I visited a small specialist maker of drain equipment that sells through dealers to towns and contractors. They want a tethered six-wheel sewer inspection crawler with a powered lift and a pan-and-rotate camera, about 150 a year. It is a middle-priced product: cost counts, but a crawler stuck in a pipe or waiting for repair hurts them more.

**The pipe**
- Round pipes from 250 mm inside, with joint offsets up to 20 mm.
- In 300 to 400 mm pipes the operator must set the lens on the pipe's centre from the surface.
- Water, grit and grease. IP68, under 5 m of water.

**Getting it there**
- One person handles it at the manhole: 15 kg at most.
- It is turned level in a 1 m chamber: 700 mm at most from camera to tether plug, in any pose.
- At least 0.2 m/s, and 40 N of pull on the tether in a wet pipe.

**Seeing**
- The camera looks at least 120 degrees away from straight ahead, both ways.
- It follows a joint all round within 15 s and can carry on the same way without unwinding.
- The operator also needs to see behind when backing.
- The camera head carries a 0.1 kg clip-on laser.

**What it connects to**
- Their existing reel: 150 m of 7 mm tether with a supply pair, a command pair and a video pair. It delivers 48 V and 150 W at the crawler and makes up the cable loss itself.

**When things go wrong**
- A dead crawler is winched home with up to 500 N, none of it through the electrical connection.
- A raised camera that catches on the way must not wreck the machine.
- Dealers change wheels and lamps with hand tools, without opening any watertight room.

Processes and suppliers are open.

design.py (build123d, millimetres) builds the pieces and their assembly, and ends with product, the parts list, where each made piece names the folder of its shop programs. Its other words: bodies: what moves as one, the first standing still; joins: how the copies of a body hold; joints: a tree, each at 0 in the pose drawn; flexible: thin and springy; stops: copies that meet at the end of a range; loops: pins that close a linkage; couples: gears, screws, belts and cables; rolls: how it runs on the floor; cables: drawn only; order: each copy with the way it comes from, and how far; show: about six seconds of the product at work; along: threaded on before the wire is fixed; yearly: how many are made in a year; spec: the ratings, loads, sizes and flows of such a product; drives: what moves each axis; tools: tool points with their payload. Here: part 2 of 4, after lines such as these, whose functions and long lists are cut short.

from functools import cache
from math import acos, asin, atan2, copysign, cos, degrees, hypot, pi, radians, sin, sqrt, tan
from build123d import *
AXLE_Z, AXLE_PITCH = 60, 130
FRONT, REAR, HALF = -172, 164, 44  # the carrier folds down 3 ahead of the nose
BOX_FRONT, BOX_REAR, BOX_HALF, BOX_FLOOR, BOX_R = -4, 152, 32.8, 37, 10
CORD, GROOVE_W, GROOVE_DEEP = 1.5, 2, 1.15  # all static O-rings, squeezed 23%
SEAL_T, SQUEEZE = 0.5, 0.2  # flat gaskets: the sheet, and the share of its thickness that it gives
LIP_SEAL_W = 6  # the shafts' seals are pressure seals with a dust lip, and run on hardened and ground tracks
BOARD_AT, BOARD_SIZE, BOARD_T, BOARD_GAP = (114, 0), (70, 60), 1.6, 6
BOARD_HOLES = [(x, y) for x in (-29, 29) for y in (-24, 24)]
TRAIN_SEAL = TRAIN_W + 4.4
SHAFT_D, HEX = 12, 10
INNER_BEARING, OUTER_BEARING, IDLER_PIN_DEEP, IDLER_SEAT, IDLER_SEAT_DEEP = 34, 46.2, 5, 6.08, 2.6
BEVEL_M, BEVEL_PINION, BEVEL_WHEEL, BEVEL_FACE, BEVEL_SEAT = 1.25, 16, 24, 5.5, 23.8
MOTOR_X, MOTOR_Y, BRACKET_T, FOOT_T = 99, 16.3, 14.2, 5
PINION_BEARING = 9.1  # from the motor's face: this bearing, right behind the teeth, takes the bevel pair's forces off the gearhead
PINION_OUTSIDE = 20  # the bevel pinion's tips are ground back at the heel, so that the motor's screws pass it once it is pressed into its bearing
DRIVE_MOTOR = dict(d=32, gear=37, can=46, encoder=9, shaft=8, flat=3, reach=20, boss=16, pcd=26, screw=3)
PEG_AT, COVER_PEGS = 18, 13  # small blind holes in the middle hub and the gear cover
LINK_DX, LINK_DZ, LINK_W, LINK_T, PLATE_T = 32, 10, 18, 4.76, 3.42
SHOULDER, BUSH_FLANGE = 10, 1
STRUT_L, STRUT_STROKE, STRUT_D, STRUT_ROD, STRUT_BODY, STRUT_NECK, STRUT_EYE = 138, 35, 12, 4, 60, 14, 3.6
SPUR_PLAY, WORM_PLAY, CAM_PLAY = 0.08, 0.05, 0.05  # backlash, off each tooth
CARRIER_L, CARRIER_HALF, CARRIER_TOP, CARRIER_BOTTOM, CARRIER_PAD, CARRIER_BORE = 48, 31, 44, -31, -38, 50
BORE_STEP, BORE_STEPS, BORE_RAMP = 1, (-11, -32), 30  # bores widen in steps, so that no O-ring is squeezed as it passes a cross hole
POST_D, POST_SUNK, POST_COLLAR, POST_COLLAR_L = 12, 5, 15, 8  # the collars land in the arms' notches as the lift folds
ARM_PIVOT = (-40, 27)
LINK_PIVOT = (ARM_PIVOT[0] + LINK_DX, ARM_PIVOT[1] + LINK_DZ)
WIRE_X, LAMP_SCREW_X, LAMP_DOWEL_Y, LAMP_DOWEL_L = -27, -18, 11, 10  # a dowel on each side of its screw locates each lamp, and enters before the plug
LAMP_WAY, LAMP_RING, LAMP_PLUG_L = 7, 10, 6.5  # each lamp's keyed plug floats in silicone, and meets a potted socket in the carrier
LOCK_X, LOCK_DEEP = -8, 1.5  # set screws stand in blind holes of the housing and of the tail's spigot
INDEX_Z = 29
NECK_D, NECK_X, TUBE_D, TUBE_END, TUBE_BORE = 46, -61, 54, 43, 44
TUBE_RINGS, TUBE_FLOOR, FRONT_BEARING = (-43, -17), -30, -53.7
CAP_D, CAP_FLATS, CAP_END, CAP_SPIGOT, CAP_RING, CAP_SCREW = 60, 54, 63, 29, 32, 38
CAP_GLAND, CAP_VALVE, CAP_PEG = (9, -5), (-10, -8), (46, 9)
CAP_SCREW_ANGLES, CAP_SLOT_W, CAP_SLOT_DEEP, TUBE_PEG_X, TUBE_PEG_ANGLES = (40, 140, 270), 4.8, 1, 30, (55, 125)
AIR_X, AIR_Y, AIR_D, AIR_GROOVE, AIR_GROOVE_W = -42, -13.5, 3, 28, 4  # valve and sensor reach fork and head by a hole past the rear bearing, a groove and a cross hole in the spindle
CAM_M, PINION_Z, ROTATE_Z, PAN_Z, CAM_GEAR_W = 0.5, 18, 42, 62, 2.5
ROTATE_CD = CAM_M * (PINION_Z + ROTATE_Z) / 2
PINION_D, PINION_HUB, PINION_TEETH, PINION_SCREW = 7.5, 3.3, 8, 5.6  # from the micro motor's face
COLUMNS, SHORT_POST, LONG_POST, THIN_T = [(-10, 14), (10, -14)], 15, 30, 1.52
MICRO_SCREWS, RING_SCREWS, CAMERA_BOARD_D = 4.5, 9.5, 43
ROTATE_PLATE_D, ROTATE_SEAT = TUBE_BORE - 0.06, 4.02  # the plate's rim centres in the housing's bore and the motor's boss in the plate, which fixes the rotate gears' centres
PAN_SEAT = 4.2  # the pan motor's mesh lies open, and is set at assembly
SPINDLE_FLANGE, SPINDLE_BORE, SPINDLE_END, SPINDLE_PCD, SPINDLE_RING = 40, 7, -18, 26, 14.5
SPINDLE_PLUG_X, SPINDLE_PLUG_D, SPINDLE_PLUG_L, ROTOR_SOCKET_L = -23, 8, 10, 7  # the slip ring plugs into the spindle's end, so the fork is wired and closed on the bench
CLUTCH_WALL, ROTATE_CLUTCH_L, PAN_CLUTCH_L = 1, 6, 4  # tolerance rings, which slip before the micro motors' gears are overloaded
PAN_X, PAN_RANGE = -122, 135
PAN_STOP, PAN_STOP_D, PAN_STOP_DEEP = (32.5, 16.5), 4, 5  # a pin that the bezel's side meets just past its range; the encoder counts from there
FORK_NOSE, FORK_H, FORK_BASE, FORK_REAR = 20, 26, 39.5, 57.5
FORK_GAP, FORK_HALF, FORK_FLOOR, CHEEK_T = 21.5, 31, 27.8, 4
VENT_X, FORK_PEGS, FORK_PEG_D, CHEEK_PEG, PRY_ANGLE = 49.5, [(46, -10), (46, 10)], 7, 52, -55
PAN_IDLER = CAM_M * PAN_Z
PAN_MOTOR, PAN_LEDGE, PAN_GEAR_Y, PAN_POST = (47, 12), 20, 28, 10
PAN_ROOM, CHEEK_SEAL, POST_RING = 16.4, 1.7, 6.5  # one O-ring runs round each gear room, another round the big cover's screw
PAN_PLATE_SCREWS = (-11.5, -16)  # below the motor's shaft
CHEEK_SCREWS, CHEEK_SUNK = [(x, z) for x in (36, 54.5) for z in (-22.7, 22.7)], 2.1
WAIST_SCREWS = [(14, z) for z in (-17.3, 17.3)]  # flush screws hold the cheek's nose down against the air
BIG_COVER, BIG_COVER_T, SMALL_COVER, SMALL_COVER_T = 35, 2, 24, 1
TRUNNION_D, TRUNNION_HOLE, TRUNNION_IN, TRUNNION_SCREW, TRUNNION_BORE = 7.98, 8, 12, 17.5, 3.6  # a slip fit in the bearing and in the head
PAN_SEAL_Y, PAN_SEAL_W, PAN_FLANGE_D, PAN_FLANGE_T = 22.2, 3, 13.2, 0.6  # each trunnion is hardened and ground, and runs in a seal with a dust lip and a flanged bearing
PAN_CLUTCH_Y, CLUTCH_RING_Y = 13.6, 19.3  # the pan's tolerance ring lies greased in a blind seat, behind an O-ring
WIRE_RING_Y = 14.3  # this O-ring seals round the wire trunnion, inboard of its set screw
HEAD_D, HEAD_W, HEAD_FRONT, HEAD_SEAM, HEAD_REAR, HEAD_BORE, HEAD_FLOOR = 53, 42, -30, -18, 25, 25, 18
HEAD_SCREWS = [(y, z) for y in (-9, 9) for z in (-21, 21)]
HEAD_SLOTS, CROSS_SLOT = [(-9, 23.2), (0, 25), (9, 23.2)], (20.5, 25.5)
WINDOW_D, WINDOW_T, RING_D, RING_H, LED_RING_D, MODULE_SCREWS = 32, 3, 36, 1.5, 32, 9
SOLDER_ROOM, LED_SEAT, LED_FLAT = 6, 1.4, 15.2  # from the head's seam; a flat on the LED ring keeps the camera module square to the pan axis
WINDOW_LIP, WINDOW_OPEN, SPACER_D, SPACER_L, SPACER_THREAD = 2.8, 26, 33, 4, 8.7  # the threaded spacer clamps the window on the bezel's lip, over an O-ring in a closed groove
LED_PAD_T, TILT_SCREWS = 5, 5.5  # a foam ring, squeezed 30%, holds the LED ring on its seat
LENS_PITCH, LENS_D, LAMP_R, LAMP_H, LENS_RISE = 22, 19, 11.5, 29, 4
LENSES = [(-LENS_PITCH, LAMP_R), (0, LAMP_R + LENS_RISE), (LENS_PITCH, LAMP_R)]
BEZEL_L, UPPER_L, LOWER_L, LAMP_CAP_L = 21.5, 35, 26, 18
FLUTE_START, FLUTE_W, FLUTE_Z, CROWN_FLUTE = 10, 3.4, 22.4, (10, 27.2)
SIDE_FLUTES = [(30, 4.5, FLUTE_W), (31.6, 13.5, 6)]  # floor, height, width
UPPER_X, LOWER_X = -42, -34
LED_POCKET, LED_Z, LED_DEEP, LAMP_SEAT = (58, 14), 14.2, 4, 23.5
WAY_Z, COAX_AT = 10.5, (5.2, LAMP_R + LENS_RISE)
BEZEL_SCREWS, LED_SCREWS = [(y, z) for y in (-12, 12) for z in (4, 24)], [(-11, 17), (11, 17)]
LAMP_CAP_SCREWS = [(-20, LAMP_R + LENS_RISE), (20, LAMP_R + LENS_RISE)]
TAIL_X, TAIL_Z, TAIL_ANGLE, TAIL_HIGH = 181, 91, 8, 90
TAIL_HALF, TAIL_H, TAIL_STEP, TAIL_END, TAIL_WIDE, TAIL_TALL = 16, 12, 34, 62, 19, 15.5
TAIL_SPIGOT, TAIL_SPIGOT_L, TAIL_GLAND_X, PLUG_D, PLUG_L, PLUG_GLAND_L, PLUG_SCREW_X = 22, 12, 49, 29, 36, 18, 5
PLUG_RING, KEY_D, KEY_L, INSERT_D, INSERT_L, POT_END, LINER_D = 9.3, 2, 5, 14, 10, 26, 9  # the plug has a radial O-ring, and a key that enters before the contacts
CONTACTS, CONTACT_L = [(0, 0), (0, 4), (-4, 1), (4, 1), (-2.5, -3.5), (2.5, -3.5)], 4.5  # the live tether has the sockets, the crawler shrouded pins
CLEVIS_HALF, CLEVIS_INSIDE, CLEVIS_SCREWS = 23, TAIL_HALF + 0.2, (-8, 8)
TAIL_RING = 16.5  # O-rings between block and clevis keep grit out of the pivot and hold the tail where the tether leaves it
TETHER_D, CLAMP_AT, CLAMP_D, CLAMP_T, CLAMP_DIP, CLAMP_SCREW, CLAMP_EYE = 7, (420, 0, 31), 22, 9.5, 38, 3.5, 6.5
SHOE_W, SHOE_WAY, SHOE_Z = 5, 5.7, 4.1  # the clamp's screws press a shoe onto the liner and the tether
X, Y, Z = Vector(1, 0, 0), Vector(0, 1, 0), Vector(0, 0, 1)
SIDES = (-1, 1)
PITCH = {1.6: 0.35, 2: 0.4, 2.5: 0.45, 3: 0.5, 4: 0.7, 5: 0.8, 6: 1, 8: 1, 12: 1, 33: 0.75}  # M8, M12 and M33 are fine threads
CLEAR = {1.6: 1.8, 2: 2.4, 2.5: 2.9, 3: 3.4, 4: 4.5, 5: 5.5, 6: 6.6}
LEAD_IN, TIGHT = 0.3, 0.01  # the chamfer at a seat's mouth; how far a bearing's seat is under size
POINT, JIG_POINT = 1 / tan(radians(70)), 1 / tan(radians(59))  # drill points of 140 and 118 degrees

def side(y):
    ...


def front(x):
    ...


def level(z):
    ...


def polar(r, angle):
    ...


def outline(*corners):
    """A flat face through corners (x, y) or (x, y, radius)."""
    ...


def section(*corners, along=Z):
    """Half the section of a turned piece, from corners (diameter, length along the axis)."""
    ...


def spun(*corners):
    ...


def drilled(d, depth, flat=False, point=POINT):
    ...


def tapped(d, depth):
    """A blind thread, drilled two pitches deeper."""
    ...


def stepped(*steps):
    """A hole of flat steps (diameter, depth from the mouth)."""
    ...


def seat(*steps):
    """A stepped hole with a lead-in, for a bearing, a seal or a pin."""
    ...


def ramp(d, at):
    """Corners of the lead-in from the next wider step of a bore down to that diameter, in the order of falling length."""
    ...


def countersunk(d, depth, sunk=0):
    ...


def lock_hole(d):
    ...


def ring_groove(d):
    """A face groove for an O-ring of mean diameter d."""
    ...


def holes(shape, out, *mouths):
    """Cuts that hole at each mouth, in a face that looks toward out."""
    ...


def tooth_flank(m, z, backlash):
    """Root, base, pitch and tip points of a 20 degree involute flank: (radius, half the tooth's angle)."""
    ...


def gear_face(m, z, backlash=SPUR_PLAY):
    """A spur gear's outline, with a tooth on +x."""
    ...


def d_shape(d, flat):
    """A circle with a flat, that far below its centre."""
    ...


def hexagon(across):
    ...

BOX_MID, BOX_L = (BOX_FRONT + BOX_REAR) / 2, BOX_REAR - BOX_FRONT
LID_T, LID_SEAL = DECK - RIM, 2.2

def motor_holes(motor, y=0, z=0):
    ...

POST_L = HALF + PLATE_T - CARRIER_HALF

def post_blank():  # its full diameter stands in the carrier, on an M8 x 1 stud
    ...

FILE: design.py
def make_link_post():
    with BuildPart() as post:
        revolve(section(*post_blank()), Axis.Z)
        holes(drilled(6.02, PLATE_T, flat=True), Z, (0, 0, POST_L))
        holes(tapped(5, 10.7), Z, (0, 0, POST_L - PLATE_T))
        with Locations([(s * 7, 0, POST_L - 5) for s in SIDES]):
            Box(4, 14, 6.5, mode=Mode.SUBTRACT)  # flats for a 10 mm spanner
    return post.part


# ---------------------------------------------------------------- Carrier and camera housing
def make_carrier():
    with BuildPart() as carrier:
        with BuildSketch(level(CARRIER_BOTTOM)):
            add(outline((0, -CARRIER_HALF), (0, CARRIER_HALF), (3 - CARRIER_L, CARRIER_HALF), (-CARRIER_L, CARRIER_HALF - 3), (-CARRIER_L, 3 - CARRIER_HALF), (3 - CARRIER_L, -CARRIER_HALF)))
        extrude(amount=CARRIER_TOP - CARRIER_BOTTOM)
        with BuildSketch(level(CARRIER_PAD)), Locations((-21.5, 0)):
            RectangleRounded(29, 30, 3)
        extrude(amount=CARRIER_BOTTOM - CARRIER_PAD)
        mouth = CARRIER_BORE + BORE_STEP
        holes(spun((0, 0), *ramp(mouth, 0), *ramp(CARRIER_BORE, BORE_STEPS[0]), *ramp(CARRIER_BORE - BORE_STEP, BORE_STEPS[1]), (CARRIER_BORE - BORE_STEP, -CARRIER_L), (0, -CARRIER_L)), X, (0, 0, 0))
        holes(drilled(3, 3), -X, (-CARRIER_L, 0, INDEX_Z))
        for s, z in zip(SIDES, (CARRIER_PAD, CARRIER_TOP)):  # each lamp's socket, seal, screw and dowels
            holes(drilled(LAMP_WAY, abs(z) - 22), s * Z, (WIRE_X, 0, z))
            holes(ring_groove(LAMP_RING), s * Z, (WIRE_X, 0, z))
            holes(tapped(4, 8), s * Z, (LAMP_SCREW_X, 0, z))
            holes(seat((3 - TIGHT, LAMP_DOWEL_L / 2 + 0.8)), s * Z, *[(LAMP_SCREW_X, k * LAMP_DOWEL_Y, z) for k in SIDES])
            holes(drilled(6.02, 2, flat=True), s * Y, (ARM_PIVOT[0], s * CARRIER_HALF, ARM_PIVOT[1]))
            holes(tapped(5, 11), s * Y, (ARM_PIVOT[0], s * (CARRIER_HALF - 2), ARM_PIVOT[1]))
            holes(seat((POST_D, POST_SUNK)), s * Y, (LINK_PIVOT[0], s * CARRIER_HALF, LINK_PIVOT[1]))
            holes(tapped(8, 10.5), s * Y, (LINK_PIVOT[0], s * (CARRIER_HALF - POST_SUNK), LINK_PIVOT[1]))
            holes(drilled(4, 8), s * Y, (LOCK_X, s * CARRIER_HALF, 0))
    return carrier.part


def radial_groove(d, at, inward=1):
    """Corners of an O-ring's groove in a turned face, in the order of rising length."""
    floor = d - 2 * inward * GROOVE_DEEP
    return [(d, at - GROOVE_W / 2), (floor, at - GROOVE_W / 2), (floor, at + GROOVE_W / 2), (d, at + GROOVE_W / 2)]


HOUSING_FITS = [CARRIER_BORE - 0.05 + k * BORE_STEP for k in (-1, 0, 1)]
SPINDLE_SEAL_X = NECK_X + LEAD_IN + LIP_SEAL_W


def housing_blank():
    (neck, middle, rear), bore = HOUSING_FITS, 21 - TIGHT
    outside = [(NECK_D - 2, NECK_X), (NECK_D, NECK_X + 1), (NECK_D, -CARRIER_L - 2), (neck, -CARRIER_L), *radial_groove(neck, TUBE_RINGS[0]), (neck, BORE_STEPS[1]), (middle, BORE_STEPS[1] + 0.5),
               *radial_groove(middle, TUBE_RINGS[1]), (middle, BORE_STEPS[0]), (rear, BORE_STEPS[0] + 0.5), (rear, 0), (TUBE_D, 0), (TUBE_D, TUBE_END)]
    inside = [*ramp(TUBE_BORE + BORE_STEP, TUBE_END), *ramp(TUBE_BORE, CAP_SCREW - 2.5), (TUBE_BORE, TUBE_FLOOR), (bore, TUBE_FLOOR), (bore, TUBE_FLOOR - 5), (18, TUBE_FLOOR - 5),
              (18, FRONT_BEARING + 5), (bore, FRONT_BEARING + 5), (bore, FRONT_BEARING), (bore + 1, SPINDLE_SEAL_X), (26, SPINDLE_SEAL_X), (26, NECK_X + 0.8), (26.6, NECK_X)]
    return outside + inside


CAP_SCREW_WAYS, TUBE_PEG_WAYS = [[Vector(0, *polar(1, a)) for a in angles] for angles in (CAP_SCREW_ANGLES, TUBE_PEG_ANGLES)]
AIR_DEEP = TUBE_FLOOR - AIR_X + AIR_GROOVE_W / 4


def make_camera_housing():
    with BuildPart() as housing:
        revolve(section(*housing_blank(), along=X), Axis.X)
        for s in SIDES:
            holes(drilled(LAMP_WAY, 5), s * Z, (WIRE_X, 0, s * CARRIER_BORE / 2))
            holes(lock_hole(4), s * Y, (LOCK_X, s * HOUSING_FITS[2] / 2, 0))
        holes(tapped(3, 7), X, *[(TUBE_FLOOR, y, z) for y, z in COLUMNS])
        add(front(AIR_X - AIR_GROOVE_W / 2).location * sleeve(0, AIR_GROOVE, AIR_GROOVE_W), mode=Mode.SUBTRACT)
        holes(drilled(AIR_D, AIR_DEEP, point=JIG_POINT), X, (TUBE_FLOOR, AIR_Y, 0))
        for way in CAP_SCREW_WAYS:
            holes(drilled(3, 6), way, X * CAP_SCREW + way * TUBE_D / 2)
            with BuildSketch(Plane(X * CAP_SCREW + way * TUBE_D / 2, X, way)):
                Rectangle(CAP_SLOT_W, TUBE_D)
            extrude(amount=-CAP_SLOT_DEEP, mode=Mode.SUBTRACT)
        for way in TUBE_PEG_WAYS:
            holes(drilled(2.5, 1.5, point=JIG_POINT), way, X * TUBE_PEG_X + way * TUBE_D / 2)
    return housing.part


def cap_blank():
    spigot = TUBE_BORE - 0.06
    return [(36, CAP_SPIGOT), (spigot - 1.6, CAP_SPIGOT), (spigot, CAP_SPIGOT + 0.8), *radial_groove(spigot, CAP_RING), (spigot, CAP_SCREW - 1.6), (spigot - 2, CAP_SCREW - 1.6), (spigot - 2, CAP_SCREW + 1.6),
            (spigot + BORE_STEP, CAP_SCREW + 1.6), (spigot + BORE_STEP, TUBE_END), (CAP_D, TUBE_END), (CAP_D, CAP_END - 2), (CAP_D - 4, CAP_END), (0, CAP_END), (0, CAP_END - 7), (36, CAP_END - 7)]


def make_housing_cap():
    with BuildPart() as cap:
        revolve(section(*cap_blank(), along=X), Axis.X)
        with Locations([(CAP_END, s * (CAP_FLATS / 2 + 5), 0) for s in SIDES]):
            Box(2 * (CAP_END - TUBE_END), 10, CAP_D, mode=Mode.SUBTRACT)
        holes(drilled(8, 7), X, (CAP_END, *CAP_GLAND), (CAP_END, *CAP_VALVE))  # M8 x 1
        for s in SIDES:
            holes(drilled(2.5, 3), s * Y, (CAP_PEG[0], s * CAP_FLATS / 2, CAP_PEG[1]))
    return cap.part


FORK_X = PAN_X + FORK_REAR
SPINDLE_HOLES = [polar(SPINDLE_PCD / 2, angle) for angle in (0, 180, 240, 300)]  # outside the O-ring, and clear of the pan motor's room
ROTATE_HUB, ROTATE_W = 5.7, 3
CIRCLIP_X, CIRCLIP_GROOVE, CIRCLIP_SLOT = TUBE_FLOOR + ROTATE_HUB + ROTATE_W, 11.5, 1.1
SPINDLE_TRACK, TRACK_START, TRACK_END = 15, FORK_X + 3, FRONT_BEARING - 1.6


def spindle_blank():
    return [(SPINDLE_BORE, FORK_X - 2), (9.96, FORK_X - 2), (9.96, FORK_X), (SPINDLE_FLANGE, FORK_X), (SPINDLE_FLANGE, TRACK_START), (SPINDLE_TRACK, TRACK_START), (SPINDLE_TRACK, TRACK_END),
            (13.8, FRONT_BEARING), (SHAFT_D, FRONT_BEARING), (SHAFT_D, SPINDLE_END - 0.5), (SHAFT_D - 1, SPINDLE_END),
            (SPINDLE_PLUG_D + 1, SPINDLE_END), (SPINDLE_PLUG_D, SPINDLE_END - 0.5), (SPINDLE_PLUG_D, SPINDLE_PLUG_X - SPINDLE_PLUG_L), (SPINDLE_BORE, SPINDLE_PLUG_X - SPINDLE_PLUG_L)]


def make_spindle():
    with BuildPart() as spindle:
        revolve(section(*spindle_blank(), along=X), Axis.X)
        holes(countersunk(3, 3), X, *[(FORK_X + 3, y, z) for y, z in SPINDLE_HOLES])
        add(front(CIRCLIP_X).location * sleeve(CIRCLIP_GROOVE, SHAFT_D + 1, CIRCLIP_SLOT), mode=Mode.SUBTRACT)  # groove to DIN 471
        holes(drilled(AIR_D, SHAFT_D), -Y, (AIR_X, -SHAFT_D / 2, 0))
    return spindle.part


def rotate_hub():
    return [(0, 0), (14.5, 0), (14.5, 0.5), (19, 0.5), (19, ROTATE_HUB), (0, ROTATE_HUB)]


def make_rotate_gear():
    with BuildPart() as gear:
        revolve(section(*rotate_hub()), Axis.Z)
        extrude(level(ROTATE_HUB) * gear_face(CAM_M, ROTATE_Z, CAM_PLAY), ROTATE_W)
        holes(seat((SHAFT_D + 2 * CLUTCH_WALL, ROTATE_CLUTCH_L), (SHAFT_D + 0.03, ROTATE_HUB + ROTATE_W)), Z, (0, 0, ROTATE_HUB + ROTATE_W))
    return gear.part


def make_camera_pinion():  # z from the motor's face
    with BuildPart() as pinion:
        revolve(section((0, PINION_HUB), (PINION_D, PINION_HUB), (PINION_D, PINION_TEETH), (0, PINION_TEETH)), Axis.Z)
        extrude(level(PINION_TEETH) * gear_face(CAM_M, PINION_Z, CAM_PLAY), CAM_GEAR_W)
        holes(drilled(3.02, 9), -Z, (0, 0, PINION_HUB))
        holes(drilled(2, 3.4, flat=True), Y, (0, PINION_D / 2, PINION_SCREW))
    return pinion.part


def micro_motor_holes(boss, x=0):
    """The face of an N20 gear motor, cut into the sketch at hand."""
    with Locations((x, 0)):
        Circle(boss / 2, mode=Mode.SUBTRACT)
        with GridLocations(1, 2 * MICRO_SCREWS, 1, 2):
            Circle(CLEAR[1.6] / 2, mode=Mode.SUBTRACT)


def make_rotate_plate(stock=0):  # stock: what the laser leaves on the rim
    with BuildPart() as plate:
        with BuildSketch():
            Circle(ROTATE_PLATE_D / 2 + stock)
            Circle(6.35, mode=Mode.SUBTRACT)
            micro_motor_holes(ROTATE_SEAT, ROTATE_CD)
            with Locations(COLUMNS):
                Circle(CLEAR[3] / 2, mode=Mode.SUBTRACT)
            with GridLocations(1, 2 * RING_SCREWS, 1, 2):
                Circle(1, mode=Mode.SUBTRACT)  # M2
            with GridLocations(1, TUBE_BORE - 2, 1, 2):
                SlotOverall(13, 7, rotation=90, mode=Mode.SUBTRACT)  # the lamps' wires
        extrude(amount=THIN_T)
    return plate.part


def make_camera_board():
    with BuildPart() as board:
        with BuildSketch():
            Circle(CAMERA_BOARD_D / 2)
            Circle(3, mode=Mode.SUBTRACT)
            with PolarLocations(CAMERA_BOARD_D / 2, 3, -90, 270):
                Circle(3, mode=Mode.SUBTRACT)  # the leads of the lamps and the rotate motor come round to their sockets on the cap's side
            with Locations(COLUMNS):
                Circle(1.6, mode=Mode.SUBTRACT)
        extrude(amount=BOARD_T)
    return board.part


def make_main_board():
    with BuildPart() as board:
        with BuildSketch():
            RectangleRounded(*BOARD_SIZE, 8)
            with Locations(BOARD_HOLES):
                Circle(1.6, mode=Mode.SUBTRACT)
        extrude(amount=BOARD_T)
    return board.part


# ---------------------------------------------------------------- Fork and head
@cache
def cheek_face():
    lean = degrees(atan2(FORK_H, PAN_IDLER) + acos(FORK_NOSE / hypot(FORK_H, PAN_IDLER)))
    x, z = polar(FORK_NOSE, lean)
    with BuildSketch() as cheek:
        Circle(FORK_NOSE)
        add(outline((x, z), (x, -z), (PAN_IDLER, -FORK_H, 40), (FORK_REAR, -FORK_H), (FORK_REAR, FORK_H), (PAN_IDLER, FORK_H, 40)))
    return cheek.face()


def pan_motor_room(bottom, slack=0):
    x, z = PAN_MOTOR
    return outline(*[(x + a * (5.5 - slack), b, 3.2) for a, b in ((-1, z + bottom + slack), (1, z + bottom + slack), (1, z + 8 - slack), (-1, z + 8 - slack))])


@cache
def gear_room():
    with BuildSketch() as room:
        with Locations((0, 0), (PAN_IDLER, 0)):
            Circle(PAN_ROOM)
        add(pan_motor_room(-19))
    return room.face()


@cache
def cheek_seal(grow=0):
    """The line of the O-ring round a gear room, with its inside corners rounded."""
    return Face(gear_room().outer_wire().offset_2d(CHEEK_SEAL + 4).offset_2d(grow - 4))


def make_fork():
    with BuildPart() as fork:
        extrude(side(0) * cheek_face(), FORK_HALF, both=True)
        with Locations((FORK_BASE, 0, 0)):
            Box(80, 2 * FORK_GAP, 60, align=(Align.MAX, Align.CENTER, Align.CENTER), mode=Mode.SUBTRACT)
        extrude(side(0) * pan_motor_room(-8.5), FORK_HALF, both=True, mode=Mode.SUBTRACT)
        for s in SIDES:  # gears in the left cheek, wires in the right
            extrude(side(s * FORK_HALF) * gear_room(), s * (FORK_HALF - FORK_FLOOR), mode=Mode.SUBTRACT)
            extrude(side(s * FORK_HALF) * pan_motor_room(-19), s * (FORK_HALF - PAN_LEDGE), mode=Mode.SUBTRACT)
            with BuildSketch(side(s * FORK_HALF)):
                add(cheek_seal(GROOVE_W / 2))
                add(cheek_seal(-GROOVE_W / 2), mode=Mode.SUBTRACT)
            extrude(amount=s * GROOVE_DEEP, mode=Mode.SUBTRACT)
            with BuildSketch(side(s * FORK_HALF)), Locations((PAN_IDLER, 0)):
                Circle(PAN_POST / 2 - 0.04)
            extrude(amount=s * (FORK_HALF - FORK_FLOOR))
            holes(ring_groove(POST_RING), s * Y, (PAN_IDLER, s * FORK_HALF, 0))
            holes(stepped((PAN_FLANGE_D + 0.3, PAN_FLANGE_T), (9, FORK_FLOOR - FORK_GAP)), s * Y, (0, s * FORK_FLOOR, 0))
            holes(seat((12 - TIGHT, FORK_FLOOR - PAN_FLANGE_T - PAN_SEAL_Y)), s * Y, (0, s * (FORK_FLOOR - PAN_FLANGE_T), 0))
            holes(tapped(3, 5.8), s * Y, (PAN_IDLER, s * FORK_HALF, 0))
            holes(tapped(2, 5.4), s * Y, *[(x, s * FORK_HALF, z) for x, z in CHEEK_SCREWS + WAIST_SCREWS])
        holes(tapped(2, 4.2), -Y, *[(PAN_MOTOR[0], -PAN_LEDGE, PAN_MOTOR[1] + z) for z in PAN_PLATE_SCREWS])
        holes(drilled(10, 14, flat=True), X, (FORK_REAR, 0, 0))
        holes(ring_groove(SPINDLE_RING), X, (FORK_REAR, 0, 0))
        holes(tapped(3, 6), X, *[(FORK_REAR, y, z) for y, z in SPINDLE_HOLES])
        holes(seat((PAN_STOP_D - TIGHT, PAN_STOP_DEEP + 0.6)), -X, (FORK_BASE, PAN_STOP[1], 0))  # on the right, where no thread of the motor's plate is near its point
        holes(drilled(PAN_STOP_D - 0.2, PAN_STOP_DEEP + 0.6, point=JIG_POINT), -X, (FORK_BASE, PAN_STOP[1], 0))
        holes(drilled(5, 10, flat=True), Z, (VENT_X, 0, FORK_H))  # M5; the vent is opened to flush the camera with dry air
        holes(drilled(FORK_PEG_D, 1.5, flat=True), Z, *[(x, y, FORK_H) for x, y in FORK_PEGS])
    return fork.part


CHEEK_EDGE = 3


def make_cheek():
    with BuildPart() as cheek:
        extrude(cheek_face(), CHEEK_T)
        fillet(cheek.faces().sort_by(Axis.Z)[-1].edges(), CHEEK_EDGE)
        holes(drilled(SMALL_COVER, SMALL_COVER_T, flat=True), Z, (0, 0, CHEEK_T))
        holes(drilled(3, SMALL_COVER_T, flat=True), Z, (*polar(SMALL_COVER / 2 + 0.5, PRY_ANGLE), CHEEK_T))  # to prise the small cover out
        holes(stepped((BIG_COVER, BIG_COVER_T), (CLEAR[3], CHEEK_T)), Z, (PAN_IDLER, 0, CHEEK_T))
        holes(stepped((4.2, CHEEK_SUNK), (CLEAR[2], CHEEK_T)), Z, *[(x, y, CHEEK_T) for x, y in CHEEK_SCREWS])
        holes(countersunk(2, CHEEK_T), Z, *[(x, y, CHEEK_T) for x, y in WAIST_SCREWS])
        holes(drilled(1.5, 1), Z, (CHEEK_PEG, 0, CHEEK_T))
    return cheek.part


def cover_blank(d, t):
    return [(0, 0), (d - 0.1, 0), (d - 0.1, t - 0.4), (d - 0.9, t), (0, t)]


def make_gear_cover():
    with BuildPart() as cover:
        revolve(section(*cover_blank(BIG_COVER, BIG_COVER_T)), Axis.Z)
        holes(countersunk(3, BIG_COVER_T), Z, (0, 0, BIG_COVER_T))
        holes(drilled(2.5, BIG_COVER_T), Z, *[(s * COVER_PEGS, 0, BIG_COVER_T) for s in SIDES])
    return cover.part


def make_trunnion_cover():
    with BuildPart() as cover:
        revolve(section(*cover_blank(SMALL_COVER, SMALL_COVER_T)), Axis.Z)
    return cover.part


PAN_CLUTCH_D, PAN_CLUTCH_END = TRUNNION_HOLE - 2 * CLUTCH_WALL, PAN_CLUTCH_Y + PAN_CLUTCH_L


def trunnion_blank(geared):
    end, d = (PAN_GEAR_Y + CAM_GEAR_W, CAM_M * (PAN_Z + 2)) if geared else (PAN_GEAR_Y + 0.8, 12)
    collar = [(TRUNNION_D, FORK_FLOOR), (9.2, FORK_FLOOR), (9.2, PAN_GEAR_Y), (d, PAN_GEAR_Y), (d, end)]
    if geared:
        return [(0, PAN_CLUTCH_Y + 0.2), (PAN_CLUTCH_D - 0.6, PAN_CLUTCH_Y + 0.2), (PAN_CLUTCH_D, PAN_CLUTCH_Y + 0.7), (PAN_CLUTCH_D, PAN_CLUTCH_END + 0.1), (TRUNNION_D - 1, PAN_CLUTCH_END + 0.1), (TRUNNION_D, PAN_CLUTCH_END + 0.9), *collar, (0, end)]
    return [(TRUNNION_BORE, TRUNNION_IN), (TRUNNION_D - 1, TRUNNION_IN), (TRUNNION_D, TRUNNION_IN + 0.8), *collar, (TRUNNION_BORE + 2.5, end), (TRUNNION_BORE, end - 1.25)]


def trunnion(geared):  # z from the middle plane
    with BuildPart() as pin:
        revolve(section(*trunnion_blank(geared)), Axis.Z)
        if geared:
            with BuildSketch(level(PAN_GEAR_Y)):
                Circle(FORK_NOSE)
                add(gear_face(CAM_M, PAN_Z, CAM_PLAY), mode=Mode.SUBTRACT)
            extrude(amount=CAM_GEAR_W, mode=Mode.SUBTRACT)
        else:
            with Locations((TRUNNION_D / 2 + 0.5, 0, TRUNNION_SCREW)):
                Box(2, TRUNNION_D, 3.6, mode=Mode.SUBTRACT)  # the set screw's flat
    return pin.part


def make_geared_trunnion():
    return trunnion(True)


def make_wire_trunnion():
    return trunnion(False)


def make_pan_idler():
    with BuildPart() as idler:
        extrude(gear_face(CAM_M, PAN_Z, CAM_PLAY), CAM_GEAR_W)
        holes(drilled(PAN_POST, CAM_GEAR_W), -Z, (0, 0, 0))
    return idler.part


def make_pan_plate():
    with BuildPart() as plate:
        with BuildSketch():
            add(Pos(-Vector(*PAN_MOTOR)) * pan_motor_room(-19, 0.2))
            micro_motor_holes(PAN_SEAT)
            with Locations([(0, z) for z in PAN_PLATE_SCREWS]):
                Circle(1.1, mode=Mode.SUBTRACT)
        extrude(amount=THIN_T)
    return plate.part


@cache
def head_face():
    with BuildSketch() as face:
        Circle(HEAD_D / 2)
        Rectangle(HEAD_W, HEAD_D, mode=Mode.INTERSECT)
        fillet(face.vertices().filter_by(lambda v: abs(abs(v.X) - HEAD_W / 2) < 0.01), 10)
    return face.face()


def led_ring_face(grow):
    """A round face with a flat at its foot."""
    with BuildSketch() as face:
        Circle(LED_RING_D / 2 + grow)
        with Locations((0, -LED_FLAT - grow)):
            Rectangle(LED_RING_D, 5, align=(Align.CENTER, Align.MAX), mode=Mode.SUBTRACT)
        fillet(face.vertices().filter_by(lambda v: v.Y < -1), 7.2 + grow)
    return face.face()

def make_head():
    with BuildPart() as head:
        extrude(front(HEAD_SEAM) * head_face(), HEAD_REAR - HEAD_SEAM)
        chamfer(head.faces().sort_by(Axis.X)[-1].edges(), 3)
        for y, floor in HEAD_SLOTS:
            with BuildSketch(level(floor)), Locations((3, y)):
                SlotOverall(32, 3.4)
            extrude(amount=5, mode=Mode.SUBTRACT)
        with BuildSketch(level(CROSS_SLOT[1])), Locations((CROSS_SLOT[0], 0)):
            Rectangle(2, HEAD_W)
        extrude(amount=5, mode=Mode.SUBTRACT)
        extrude(front(HEAD_SEAM) * led_ring_face(0.1), LED_SEAT, mode=Mode.SUBTRACT)
        holes(stepped((LED_RING_D - 3, SOLDER_ROOM), (HEAD_BORE, HEAD_FLOOR - HEAD_SEAM)), -X, (HEAD_SEAM, 0, 0))
        holes(tapped(2, 4.2), -X, *[(HEAD_FLOOR, 0, s * TILT_SCREWS) for s in SIDES])
        holes(ring_groove(36.5), -X, (HEAD_SEAM, 0, 0))
        holes(tapped(2, 5), -X, *[(HEAD_SEAM, y, z) for y, z in HEAD_SCREWS])
        holes(seat((TRUNNION_HOLE, HEAD_W / 2 - PAN_CLUTCH_Y)), -Y, (0, -HEAD_W / 2, 0))
        holes(seat((TRUNNION_HOLE, HEAD_W / 2)), Y, (0, HEAD_W / 2, 0))
        for y in (-CLUTCH_RING_Y, WIRE_RING_Y):
            add(side(y + GROOVE_W / 2).location * sleeve(0, TRUNNION_HOLE + 2 * GROOVE_DEEP, GROOVE_W), mode=Mode.SUBTRACT)
        holes(stepped((4, HEAD_D / 2 - 11), (3, HEAD_D / 2 - 2)), -Z, (0, TRUNNION_SCREW, -HEAD_D / 2))
    return head.part


WINDOW_X, SPACER_CORE = HEAD_FRONT - RING_H + WINDOW_LIP, SPACER_D - PITCH[SPACER_D]


def make_head_bezel():
    nose = HEAD_FRONT - RING_H
    with BuildPart() as bezel:
        extrude(front(HEAD_FRONT) * head_face(), HEAD_SEAM - HEAD_FRONT)
        chamfer(bezel.faces().sort_by(Axis.X)[0].edges(), 1.5)
        with BuildSketch(front(nose)):
            Circle(RING_D / 2)
        extrude(amount=RING_H)
        holes(stepped((SPACER_D, SPACER_THREAD), (SPACER_CORE, HEAD_SEAM - WINDOW_X), (WINDOW_OPEN, HEAD_SEAM - nose)), X, (HEAD_SEAM, 0, 0))  # M33 x 0.75; the window goes in from behind
        holes(ring_groove(WINDOW_D - GROOVE_W), X, (WINDOW_X, 0, 0))
        holes(spun((0, 0), (WINDOW_OPEN + 2, 0), (WINDOW_OPEN, -1), (0, -1)), -X, (nose, 0, 0))
        holes(stepped((4.2, 4), (CLEAR[2], HEAD_SEAM - HEAD_FRONT)), -X, *[(HEAD_FRONT, y, z) for y, z in HEAD_SCREWS])
    return bezel.part


SPACER_BORE, SPACER_SLOT = 29, (2, 1.2)


def spacer_blank():
    return [(SPACER_BORE, 0), (SPACER_D - 1, 0), (SPACER_D, 0.5), (SPACER_D, SPACER_L), (SPACER_BORE, SPACER_L)]


def make_window_spacer():  # M33 x 0.75, with two slots for its key
    with BuildPart() as spacer:
        revolve(section(*spacer_blank()), Axis.Z)
        with BuildSketch(level(SPACER_L)):
            Rectangle(SPACER_D + 1, SPACER_SLOT[0])
        extrude(amount=-SPACER_SLOT[1], mode=Mode.SUBTRACT)
    return spacer.part


def make_led_ring_pad():
    with BuildPart() as pad:
        with BuildSketch():
            Circle(LED_RING_D / 2)
            Circle(LED_RING_D / 2 - 2, mode=Mode.SUBTRACT)
        extrude(amount=LED_PAD_T)
    return pad.part


def make_led_ring():
    with BuildPart() as board:
        with BuildSketch():
            add(led_ring_face(0))
            Circle(6.25, mode=Mode.SUBTRACT)
            with GridLocations(1, 2 * MODULE_SCREWS, 1, 2):
                Circle(1.1, mode=Mode.SUBTRACT)
        extrude(amount=BOARD_T)
    return board.part


# ---------------------------------------------------------------- Lamps
@cache
def lamp_face():
    rise = LAMP_H - 2 * LAMP_R
    arch = LAMP_R + (LENS_PITCH**2 + rise**2) / (2 * rise)
    y, z = polar(LAMP_R, 90 - degrees(asin(LENS_PITCH / (arch - LAMP_R))))
    with BuildSketch() as face:
        with BuildLine():
            Line((-LENS_PITCH, 0), (LENS_PITCH, 0))
            for s in SIDES:
                ThreePointArc((s * LENS_PITCH, 0), (s * (LENS_PITCH + LAMP_R), LAMP_R), (s * (LENS_PITCH + y), LAMP_R + z))
            ThreePointArc((-LENS_PITCH - y, LAMP_R + z), (0, LAMP_H), (LENS_PITCH + y, LAMP_R + z))
        make_face()
    return face.face()


def lamp_body(length, at, upper):
    with BuildPart() as lamp:
        extrude(front(0) * lamp_face(), length, dir=X)
        if not upper:
            extrude(side(0) * outline((length - 10, LAMP_H), (length, LAMP_H - 14), (length, LAMP_H)), 40, both=True, mode=Mode.SUBTRACT)
        run = length - FLUTE_START
        for s in SIDES:  # cooling grooves
            for y, z, width in SIDE_FLUTES:
                with BuildSketch(side(s * y)), Locations((length, z)):
                    SlotOverall(2 * run, width)
                extrude(amount=-5 * s, mode=Mode.SUBTRACT)
            if upper:
                with BuildSketch(level(FLUTE_Z)), Locations((length, s * LENS_PITCH)):
                    SlotOverall(2 * run, FLUTE_W)
                extrude(amount=5, mode=Mode.SUBTRACT)
                with BuildSketch(level(CROWN_FLUTE[1])), Locations((FLUTE_START + run / 2, s * CROWN_FLUTE[0])):
                    SlotOverall(run - 4, FLUTE_W)
                extrude(amount=5, mode=Mode.SUBTRACT)
        with BuildSketch(front(0)), Locations((0, LED_Z)):
            SlotOverall(*LED_POCKET)
        extrude(amount=LED_DEEP, mode=Mode.SUBTRACT)
        holes(tapped(2.5, 6.5), -X, *[(0, y, z) for y, z in BEZEL_SCREWS])
        holes(tapped(2, 5.2), -X, *[(LED_DEEP, y, z) for y, z in LED_SCREWS])
        holes(drilled(6, WIRE_X - at - LED_DEEP + 2), -X, (LED_DEEP, 0, WAY_Z))  # the wires' way
        holes(drilled(4.5, WAY_Z), -Z, (WIRE_X - at, 0, 0))
        holes(drilled(LAMP_WAY, LAMP_PLUG_L, flat=True), -Z, (WIRE_X - at, 0, 0))
        holes(stepped((7.5, LAMP_H - LAMP_SEAT), (CLEAR[4], LAMP_H)), Z, (LAMP_SCREW_X - at, 0, LAMP_H))
        holes(seat((3.03, LAMP_DOWEL_L / 2 + 1)), -Z, *[(LAMP_SCREW_X - at, s * LAMP_DOWEL_Y, 0) for s in SIDES])
        if upper:
            holes(tapped(2.5, 6), X, *[(length, y, z) for y, z in LAMP_CAP_SCREWS])
            holes(drilled(3, length), X, (length, *COAX_AT))
            with BuildSketch(front(LED_DEEP)):
                SlotArc(Edge.make_line((0, WAY_Z), COAX_AT), 4)  # the camera's lead passes behind the board
            extrude(amount=2.5, mode=Mode.SUBTRACT)
    return lamp.part


def make_upper_lamp():
    return lamp_body(UPPER_L, UPPER_X, True)


def make_lower_lamp():
    return lamp_body(LOWER_L, LOWER_X, False)


def make_lamp_bezel():
    with BuildPart() as bezel:
        extrude(front(0) * lamp_face(), BEZEL_L, dir=-X)
        chamfer(bezel.faces().sort_by(Axis.X)[0].edges(), 0.8)
        holes(stepped((LENS_D, 3.5), (LENS_D - 3, BEZEL_L)), -X, *[(-BEZEL_L, y, z) for y, z in LENSES])
        holes(stepped((5, BEZEL_L - 14), (CLEAR[2.5], BEZEL_L)), -X, *[(-BEZEL_L, y, z) for y, z in BEZEL_SCREWS])
    return bezel.part


def make_lamp_gasket():
    with BuildPart() as gasket:
        with BuildSketch():
            add(lamp_face())
            with Locations((0, LED_Z)):
                SlotOverall(*LED_POCKET, mode=Mode.SUBTRACT)
            with Locations(BEZEL_SCREWS):
                Circle(1.3, mode=Mode.SUBTRACT)
        extrude(amount=SEAL_T)
    return gasket.part


def make_lamp_board():
    with BuildPart() as board:
        with BuildSketch():
            SlotOverall(LED_POCKET[0] - 0.6, LED_POCKET[1] - 0.6)
            with Locations([(y, z - LED_Z) for y, z in LED_SCREWS]):
                Circle(1.1, mode=Mode.SUBTRACT)
        extrude(amount=BOARD_T)
    return board.part


def make_lamp_cap_gasket():
    with BuildPart() as gasket:
        with BuildSketch():
            with Locations((0, LAMP_R + LENS_RISE)):
                SlotOverall(50, 19)
                Circle(7, mode=Mode.SUBTRACT)
            with Locations(LAMP_CAP_SCREWS):
                Circle(1.3, mode=Mode.SUBTRACT)
        extrude(amount=SEAL_T)
    return gasket.part


def make_lamp_cap():
    with BuildPart() as cap:
        with BuildSketch(front(0)), Locations((0, LAMP_R + LENS_RISE)):
            SlotOverall(60, 20)
        extrude(amount=LAMP_CAP_L)
        chamfer(cap.faces().sort_by(Axis.X)[-1].edges(), 1.5)
        holes(drilled(14.1, LAMP_CAP_L), X, (LAMP_CAP_L, 0, LAMP_R + LENS_RISE))  # the reversing camera
        holes(stepped((5, 3), (CLEAR[2.5], LAMP_CAP_L)), X, *[(LAMP_CAP_L, y, z) for y, z in LAMP_CAP_SCREWS])
    return cap.part


# ---------------------------------------------------------------- Tail
CLEVIS_GAP, CLEVIS_R, CLEVIS_SEAT = -TAIL_H - 0.02, 3.3, -12.3  # from the pivot to the gap's floor and back, and to the screws' heads


def make_tail_clevis():
    with BuildPart() as clevis:
        with BuildSketch(side(0)):
            add(outline((REAR - TAIL_X, TAIL_H), (REAR - TAIL_X, -TAIL_H - 6), (TAIL_H, -TAIL_H - 6, 3), (TAIL_H, TAIL_H, 11)))
        extrude(amount=CLEVIS_HALF, both=True)
        gap = [(CLEVIS_GAP, -CLEVIS_INSIDE, CLEVIS_R), (20, -CLEVIS_INSIDE), (20, CLEVIS_INSIDE), (CLEVIS_GAP, CLEVIS_INSIDE, CLEVIS_R)]  # its floor and back are the block's stops
        extrude(level(CLEVIS_GAP) * outline(*gap), 30, mode=Mode.SUBTRACT)
        extrude(front(CLEVIS_GAP) * outline(*[(y, z, *r) for z, y, *r in gap]), 30, mode=Mode.SUBTRACT)
        holes(drilled(6.03, 2 * CLEVIS_HALF), Y, (0, CLEVIS_HALF, 0))
        holes(countersunk(4, 6, sunk=0.5), X, *[(CLEVIS_SEAT, y, 0) for y in CLEVIS_SCREWS])
    return clevis.part


TAIL_SHOULDER, SPIGOT_D = CLEVIS_HALF + 0.2 - SHOULDER, TAIL_SPIGOT - 0.06
PLUG_SCREW_ANGLES = range(0, 360, 60)
PLUG_SCREW_WAYS = [Vector(0, *polar(1, a)) for a in PLUG_SCREW_ANGLES]


def make_tail_block():
    with BuildPart() as block:
        with BuildSketch(side(0)):
            add(outline((0.5 - TAIL_H, TAIL_H, 11.9), (0.5 - TAIL_H, -TAIL_H, 11.9), (TAIL_STEP + 4, -TAIL_H), (TAIL_STEP + 4, TAIL_H)))
        extrude(amount=TAIL_HALF, both=True)
        with BuildSketch(level(-TAIL_TALL)):
            add(outline(*[(x, s * y) for s in SIDES for x, y in [(TAIL_STEP, TAIL_HALF), (TAIL_STEP + 6, TAIL_WIDE), (TAIL_END, TAIL_WIDE)][::-s]]))
        extrude(amount=2 * TAIL_TALL)
        add(front(TAIL_END).location * spun((0, 0), (SPIGOT_D, 0), (SPIGOT_D, TAIL_SPIGOT_L - 1.2), (SPIGOT_D - 2.4 * tan(radians(BORE_RAMP)), TAIL_SPIGOT_L), (0, TAIL_SPIGOT_L)))
        holes(stepped((INSERT_D + 0.1, INSERT_L), (12, TAIL_END + TAIL_SPIGOT_L - TAIL_GLAND_X + 6)), X, (TAIL_END + TAIL_SPIGOT_L, 0, 0))
        for way in PLUG_SCREW_WAYS:
            holes(lock_hole(3), way, X * (TAIL_END + PLUG_SCREW_X) + way * SPIGOT_D / 2)
        holes(drilled(KEY_D - TIGHT, KEY_L / 2), -Z, (TAIL_END + PLUG_SCREW_X, 0, -SPIGOT_D / 2))
        holes(stepped((8, 7.5), (7, TAIL_WIDE)), Y, (TAIL_GLAND_X, TAIL_WIDE, 0))
        for s in SIDES:
            holes(drilled(6.02, TAIL_HALF - TAIL_SHOULDER, flat=True), s * Y, (0, s * TAIL_HALF, 0))
            holes(ring_groove(TAIL_RING), s * Y, (0, s * CLEVIS_INSIDE, 0))
        holes(drilled(5, 2 * TAIL_HALF), Y, (0, TAIL_HALF, 0))
    return block.part


PLUG_THREAD, PLUG_CORE = 7, 12 - PITCH[12]


def plug_blank():  # the tether's aramid is potted in the cone behind the insert
    return [(TAIL_SPIGOT + 0.6, 0.2), (PLUG_D, 0.2), (PLUG_D, 12), (24, 17), (21, 32), (17, PLUG_L), (PLUG_CORE, PLUG_L), (PLUG_CORE, POT_END + 2), (INSERT_D + 0.1, POT_END), (INSERT_D + 0.1, TAIL_SPIGOT_L), (TAIL_SPIGOT, TAIL_SPIGOT_L), (TAIL_SPIGOT, 0.5)]


def make_plug_shell():
    with BuildPart() as plug:
        revolve(section(*plug_blank(), along=X), Axis.X)
        add(front(PLUG_RING - GROOVE_W / 2).location * sleeve(0, SPIGOT_D + 2 * GROOVE_DEEP, GROOVE_W), mode=Mode.SUBTRACT)
        holes(drilled(12, PLUG_THREAD, flat=True), X, (PLUG_L, 0, 0))  # M12 x 1
        for way in PLUG_SCREW_WAYS:
            holes(drilled(3, 5), way, X * PLUG_SCREW_X + way * PLUG_D / 2)
        with BuildSketch(level(-PLUG_D / 2)):
            SlotCenterToCenter(2 * PLUG_SCREW_X + 1, KEY_D + 0.1)  # the key's slot
        extrude(amount=(PLUG_D - TAIL_SPIGOT) / 2 + 0.5, mode=Mode.SUBTRACT)
    return plug.part


def clamp_blank():
    return [(0, -CLAMP_T), (CLAMP_D - 3, -CLAMP_T), (CLAMP_D, 1.5 - CLAMP_T), (CLAMP_D, CLAMP_T - 1.5), (CLAMP_D - 3, CLAMP_T), (0, CLAMP_T)]


def make_tether_clamp():  # the tether runs along x
    with BuildPart() as clamp:
        revolve(section(*clamp_blank()), Axis.Z)
        holes(drilled(LINER_D, CLAMP_D), X, (CLAMP_D / 2, 0, 0))  # takes a rubber liner
        Box(CLAMP_D, SHOE_W, SHOE_WAY, align=(Align.CENTER, Align.CENTER, Align.MIN), mode=Mode.SUBTRACT)
        holes(drilled(4, CLAMP_T), Z, *[(s * CLAMP_SCREW, 0, CLAMP_T) for s in SIDES])
        holes(drilled(2.5, 2 * CLAMP_T), Z, *[(0, s * CLAMP_EYE, CLAMP_T) for s in SIDES])  # the relief wires' eyes
    return clamp.part


def make_clamp_shoe():
    with BuildPart() as shoe:
        with BuildSketch():
            RectangleRounded(CLAMP_D - 2, SHOE_W - 0.4, 1)
        extrude(amount=THIN_T)
    return shoe.part


# ---------------------------------------------------------------- Bought parts
HEADS = {  # head diameter, head height, key
    "ISO4762": {1.6: (3, 1.6, 1.5), 2: (3.8, 2, 1.5), 2.5: (4.5, 2.5, 2), 3: (5.5, 3, 2.5), 4: (7, 4, 3)},
    "ISO10642": {2: (4.48, 1.24, 1.3), 3: (6.72, 1.86, 2), 4: (8.96, 2.48, 2.5)},
    "ISO7380": {3: (5.7, 1.65, 2), 5: (9.5, 2.75, 3), 6: (10.5, 3.3, 4)},
    "ISO4026": {2: (2, 0, 0.9), 3: (3, 0, 1.5), 4: (4, 0, 2)},
}


@cache
def screw(name):
    """A socket screw by its standard name, such as ISO4762 M3x8."""
    kind, size = name.split(" M")
    d, length = map(float, size.split("x"))
    head, k, key = HEADS[kind][d]
    top = {"ISO4762": [(d, 0), (head, 0), (head, 0.9 * k), (head - 0.2 * k, k), (0, k)], "ISO10642": [(d, -k), (head, 0), (0, 0)], "ISO4026": [(d, 0), (0, 0)],
           "ISO7380": [(d, 0), (head, 0), (head, 0.15 * k), (0.8 * head, 0.7 * k), (0.5 * head, k), (0, k)]}[kind]
    with BuildPart() as part:
        revolve(section((0, -length), (0.8 * d, -length), (d, 0.12 * d - length), *top), Axis.Z)
        extrude(level(top[-1][1]) * hexagon(key), -0.45 * d, mode=Mode.SUBTRACT)
    return part.part


@cache
def turned(*corners):
    with BuildPart() as part:
        revolve(section(*corners), Axis.Z)
    return part.part


def sleeve(bore, d, length):
    return turned((bore, 0), (d, 0), (d, length), (bore, length))


def dowel(d, length):
    return turned((0, 0), (d - 0.4, 0), (d, 0.6), (d, length - 0.3), (d - 0.6, length), (0, length))


def inner_ring(bore, d, width):
    out = bore + 0.32 * (d - bore)
    return turned((bore, 0.3), (bore + 0.6, 0), (out, 0), (out, width), (bore + 0.6, width), (bore, width - 0.3))


def outer_ring(bore, d, width):
    inside = bore + 0.36 * (d - bore)
    return turned((inside, 0), (d - 0.6, 0), (d, 0.3), (d, width - 0.3), (d - 0.6, width), (inside, width))


def flanged_ring(bore, d, width):
    inside, under = bore + 0.36 * (d - bore), width - PAN_FLANGE_T
    return turned((inside, 0), (d - 0.6, 0), (d, 0.3), (d, under), (PAN_FLANGE_D, under), (PAN_FLANGE_D, width), (inside, width))


def lip_seal(d, outside, width=LIP_SEAL_W):
    """The air side, with the dust lip, lies on z = 0."""
    shell = [(0.93, 0), (1, 0.1), (1, 0.9), (0.93, 1), (0.76, 1), (0.72, 0.95), (0.72, 0.28)]
    lips = [(0.3, 0.28), (0.25, 0.42), (0.36, 0.56), (0.36, 0.88), (0.3, 0.95), (0.23, 0.95), (0, 0.72), (0.205, 0.28), (0.2, 0.18), (0, 0.1), (0, 0.04), (0.22, 0)]
    return turned(*[(d + a * (outside - d), b * width) for a, b in shell], *[(d + 2 * a * width, b * width) for a, b in lips])


def tolerance_ring(d, length):
    return sleeve(d - 0.04, d + 2 * CLUTCH_WALL + 0.04, length)


def make_circlip():
    """DIN 471, as it lies in its groove."""
    with BuildPart() as clip:
        with BuildSketch():
            with Locations((0, 0.35)):
                Circle(CIRCLIP_GROOVE / 2 + 1.45)
            with Locations((0, -6.3)):
                Rectangle(10.1, 5.6)
            Circle(CIRCLIP_GROOVE / 2 + 3.3, mode=Mode.INTERSECT)
            Circle(CIRCLIP_GROOVE / 2, mode=Mode.SUBTRACT)
            Rectangle(3.3, SHAFT_D, align=(Align.CENTER, Align.MAX), mode=Mode.SUBTRACT)
            with Locations([(s * 3.35, -6.5) for s in SIDES]):
                Circle(0.85, mode=Mode.SUBTRACT)
        extrude(amount=1)
    return clip.part


@cache
def o_ring(bore):
    with BuildPart() as ring:
        Torus((bore + CORD) / 2, CORD / 2)
    return ring.part


def cord_ring(face):
    """An O-ring as it lies in a groove along that outline."""
    path = face.outer_wire()
    with BuildPart() as ring:
        with BuildSketch(Plane(path @ 0, z_dir=path % 0)):
            Circle(CORD / 2)
        sweep(path=path)
    return ring.part


def make_cover_ring():
    with BuildSketch() as line:
        SlotCenterToCenter(2 * AXLE_PITCH, TRAIN_SEAL)
    return cord_ring(line.face())


def make_lid_ring():
    with BuildSketch() as line:
        RectangleRounded(BOX_L + 2 * LID_SEAL, 2 * (BOX_HALF + LID_SEAL), BOX_R + LID_SEAL)
    return cord_ring(line.face())


def shoulder_screw(d, m, thread, head, k, key):
    """ISO 7379; the shoulder stands on z = 0."""
    neck = m - 1.4 * PITCH[m]
    with BuildPart() as part:
        revolve(section((0, -thread), (0.8 * m, -thread), (m, 0.5 - thread), (m, -3 * PITCH[m]), (neck, -3 * PITCH[m]), (neck, 0), (d - 0.4, 0), (d - 0.02, 0.2), (d - 0.02, SHOULDER), (head, SHOULDER), (head, SHOULDER + k - 0.4), (head - 0.8, SHOULDER + k), (0, SHOULDER + k)), Axis.Z)
        extrude(level(SHOULDER + k) * hexagon(key), -0.55 * k, mode=Mode.SUBTRACT)
    return part.part


def block(length, width, height):
    with BuildPart() as part:
        Box(length, width, height, align=(Align.CENTER, Align.CENTER, Align.MIN))
    return part.part


def standoff(length):
    with BuildPart() as part:
        extrude(hexagon(5.5), length)
        add(spun((0, 0), (3, 0), (3, -5.7), (2.4, -6), (0, -6)))
        holes(drilled(3, min(length - 1, 7), flat=True), Z, (0, 0, length))
    return part.part


def make_e_clip():
    with BuildPart() as clip:
        with BuildSketch():
            Circle(7)
            Circle(3.5, mode=Mode.SUBTRACT)
            add(outline((0, -2.9), (3, -2.9), (7, -3.6), (7, 3.6), (3, 2.9), (0, 2.9)), mode=Mode.SUBTRACT)
        extrude(amount=0.9)
    return clip.part


def gear_motor(m):
    """A planetary gear motor with encoder: its face on z = 0, its shaft along +z."""
    end = -m["gear"] - m["can"]
    with BuildPart() as motor:
        revolve(section((m["shaft"] + 0.2, -7), (m["shaft"] + 0.2, 2), (m["boss"], 2), (m["boss"], 0), (m["d"] - 0.8, 0), (m["d"], -0.4), (m["d"], -m["gear"] + 0.5), (m["d"] - 1, -m["gear"] + 0.5), (m["d"] - 1, -m["gear"]), (m["d"] - 0.3, -m["gear"]),
                        (m["d"] - 0.3, end, 1), (m["d"] - 4, end), (m["d"] - 4, end - m["encoder"]), (0, end - m["encoder"]), (0, -7)), Axis.Z)
        with Locations((0, 0, end - m["encoder"] - 2)):
            Box(5, 14, 4)  # six-way plug
        holes(drilled(m["screw"], 7, flat=True), Z, *[(x, y, 0) for x, y in motor_holes(m)])
    return motor.part


def gear_motor_shaft(m):
    with BuildPart() as shaft:
        revolve(section((0, -7), (m["shaft"], -7), (m["shaft"], m["reach"] - 0.4), (m["shaft"] - 0.8, m["reach"]), (0, m["reach"])), Axis.Z)
        with Locations((m["flat"] + m["shaft"] / 2, 0, m["reach"])):
            Box(m["shaft"], m["shaft"], 1.5 * m["reach"], mode=Mode.SUBTRACT)
    return shaft.part


def make_micro_motor():
    top = Align.CENTER, Align.CENTER, Align.MAX
    with BuildPart() as motor:
        Box(10, 12, 9, align=top)
        add(spun((0, 0), (4, 0), (4, 0.8), (0, 0.8)))
        with BuildSketch(level(-9)):
            Circle(6)
            Rectangle(10, 13, mode=Mode.INTERSECT)
        extrude(amount=-15)
        with Locations((0, -4, -24), (0, 4, -24)):
            Box(1.8, 0.4, 3, align=top)  # terminals
        with Locations((0, 0, -24)):
            Box(10, 12, 1, align=top)  # the encoder's board and its magnet
            Cylinder(3.5, 3, align=top)
        holes(drilled(3.06, 5.3, flat=True), Z, (0, 0, 0.8))
        holes(drilled(1.6, 2, flat=True), Z, *[(0, s * MICRO_SCREWS, 0) for s in SIDES])
    return motor.part


def make_micro_shaft():
    with BuildPart() as shaft:
        add(spun((0, -4.5), (3, -4.5), (3, 10), (0, 10)))
        with Locations((0, 2, 6)):
            Box(3, 2, 10, mode=Mode.SUBTRACT)
    return shaft.part


def bevel_gear(z, mate, hub_d, hub_end, turn):
    """A straight bevel gear with its apex at the origin and its back toward +z."""
    r, cone = BEVEL_M * z / 2, atan2(z, mate)
    reach = r / sin(cone)
    virtual = z / cos(cone)
    shrink = 1 - BEVEL_FACE / reach
    spot = lambda height, across=0: Vector(r + height * cos(cone), across, reach * cos(cone) - height * sin(cone))
    flank = [(at * cos(radians(half)) - BEVEL_M * virtual / 2, at * sin(radians(half))) for at, half in tooth_flank(BEVEL_M, virtual, 0.14)]
    flank = [(-1.6 * BEVEL_M, flank[0][1]), *flank[1:3], ((flank[2][0] + flank[3][0]) / 2, (flank[2][1] + flank[3][1]) / 2 + 0.05), flank[3]]
    ends = [spot(h, a) for h, a in flank] + [spot(h, -a) for h, a in flank[::-1]]
    tooth = Solid.make_loft([Wire.make_polygon([p * f for p in ends]) for f in (0.999, shrink + 0.001)], ruled=True)
    root, back = spot(-1.25 * BEVEL_M), spot(-2 * BEVEL_M)
    with BuildPart() as gear:
        revolve(section((0, root.Z * shrink), (2 * root.X * shrink, root.Z * shrink), (2 * root.X, root.Z), (2 * back.X, back.Z), (hub_d, back.Z), (hub_d, hub_end), (0, hub_end)), Axis.Z)
        add([Rot(0, 0, (k + turn) * 360 / z) * tooth for k in range(z)])
    return gear.part


PINION_BACK, PINION_COLLAR = 24, AXLE_PITCH - MOTOR_X - PINION_BEARING - 5


def make_bevel_pinion():
    with BuildPart() as pinion:
        add(bevel_gear(BEVEL_PINION, BEVEL_WHEEL, 14.5, PINION_COLLAR, 0))
        Cylinder(PINION_OUTSIDE / 2, PINION_COLLAR, align=(Align.CENTER, Align.CENTER, Align.MIN), mode=Mode.INTERSECT)
        add(spun((0, PINION_COLLAR), (SHAFT_D, PINION_COLLAR), (SHAFT_D, PINION_BACK - 0.4), (SHAFT_D - 0.8, PINION_BACK), (0, PINION_BACK)))
        with BuildSketch():
            Circle(DRIVE_MOTOR["shaft"] / 2 + 0.02)
            with Locations((DRIVE_MOTOR["flat"] + 0.02, 0)):
                Rectangle(2, DRIVE_MOTOR["shaft"], align=(Align.MIN, Align.CENTER), mode=Mode.SUBTRACT)
        extrude(amount=PINION_BACK, mode=Mode.SUBTRACT)
    return pinion.part


def make_bevel_wheel():
    with BuildPart() as wheel:
        add(bevel_gear(BEVEL_WHEEL, BEVEL_PINION, 14.6, INNER_BEARING - MOTOR_Y, 0.5))
        extrude(hexagon(HEX), INNER_BEARING, mode=Mode.SUBTRACT)
        holes(drilled(12.2, 0.3, flat=True), Z, (0, 0, INNER_BEARING - MOTOR_Y))
    return wheel.part


def strut_eye(way, pin):
    with BuildPart() as eye:
        with BuildSketch():
            Circle(pin / 2 + 2.4)
            Rectangle(STRUT_NECK, 6, align=(Align.MIN if way > 0 else Align.MAX, Align.CENTER))
            Circle(pin / 2 + 0.05, mode=Mode.SUBTRACT)
        extrude(amount=STRUT_EYE / 2, both=True)
    return eye.part


def make_strut_tube():
    end = STRUT_NECK + STRUT_BODY
    with BuildPart() as tube:
        revolve(section((0, STRUT_NECK), (STRUT_D, STRUT_NECK, 2), (STRUT_D, end, 1.5), (STRUT_ROD + 0.1, end), (STRUT_ROD + 0.1, STRUT_NECK + 4), (0, STRUT_NECK + 4), along=X), Axis.X)
        add(strut_eye(1, 4))
    return tube.part


def make_strut_rod():
    tip = STRUT_NECK + 4 + STRUT_STROKE - STRUT_L
    with BuildPart() as rod:
        revolve(section((0, tip), (STRUT_ROD, tip), (STRUT_ROD, -STRUT_NECK), (0, -STRUT_NECK), along=X), Axis.X)
        add(strut_eye(-1, 6))
    return rod.part


def fitting(across, height, thread, length, *top):
    """A screw-in fitting: thread below z = 0, a hexagon above it, then a turned top."""
    with BuildPart() as part:
        extrude(hexagon(across), height)
        add(spun((0, 0), (thread, 0), (thread, 0.5 - length), (thread - 1, -length), (0, -length)))
        add(spun((0, height), *top))
    return part.part


def make_gland():
    with BuildPart() as gland:
        add(fitting(11, 3, 8, 5.5, (9, 3), (9, 4), (11, 4), (11, 13, 2.5), (0, 13)))
        holes(drilled(5.2, 20), Z, (0, 0, 13))
    return gland.part


def make_tether_gland():
    with BuildPart() as gland:
        add(fitting(14, 3, 12, PLUG_THREAD - 1.5, (12, 3), (12, 4), (15, 4), (14, 12), (11, PLUG_GLAND_L), (0, PLUG_GLAND_L)))
        holes(drilled(TETHER_D, PLUG_GLAND_L + PLUG_THREAD), Z, (0, 0, PLUG_GLAND_L))
    return gland.part


def insert(body, length, nose, contacts, pin, reach, male):
    """A keyed connector insert, with its shoulder on z = 0 and its body behind it: the sockets lie in a nose, the pins in a hollow that takes it."""
    with BuildPart() as part:
        extrude(body, length, dir=-Z)
        if male:
            extrude(Face(nose.outer_wire().offset_2d(0.03, kind=Kind.INTERSECTION)), reach + 0.1, dir=-Z, mode=Mode.SUBTRACT)
        else:
            extrude(nose, reach, dir=Z)
        with BuildSketch(level(-reach - 0.1 if male else reach)), Locations(contacts):
            Circle(pin / 2 if male else pin / 2 + 0.02)
        extrude(amount=0.75 * reach if male else -reach, mode=Mode.ADD if male else Mode.SUBTRACT)
    return part.part


def round_insert(d, length, nose, contacts, pin, reach, male):
    return insert(Face(Wire.make_circle(d / 2)), length, d_shape(nose, 0.42 * nose), contacts, pin, reach, male)


def tether_insert(male):
    return round_insert(INSERT_D, INSERT_L, 12, CONTACTS, 1.5, CONTACT_L, male)


def lamp_insert(male):
    return round_insert(LAMP_WAY - 0.1, LAMP_PLUG_L, 5.4, [(0, 0), (0, 1.7), (-1.7, 0.4), (1.7, 0.4), (0, -1.4)], 0.6, 3, male)
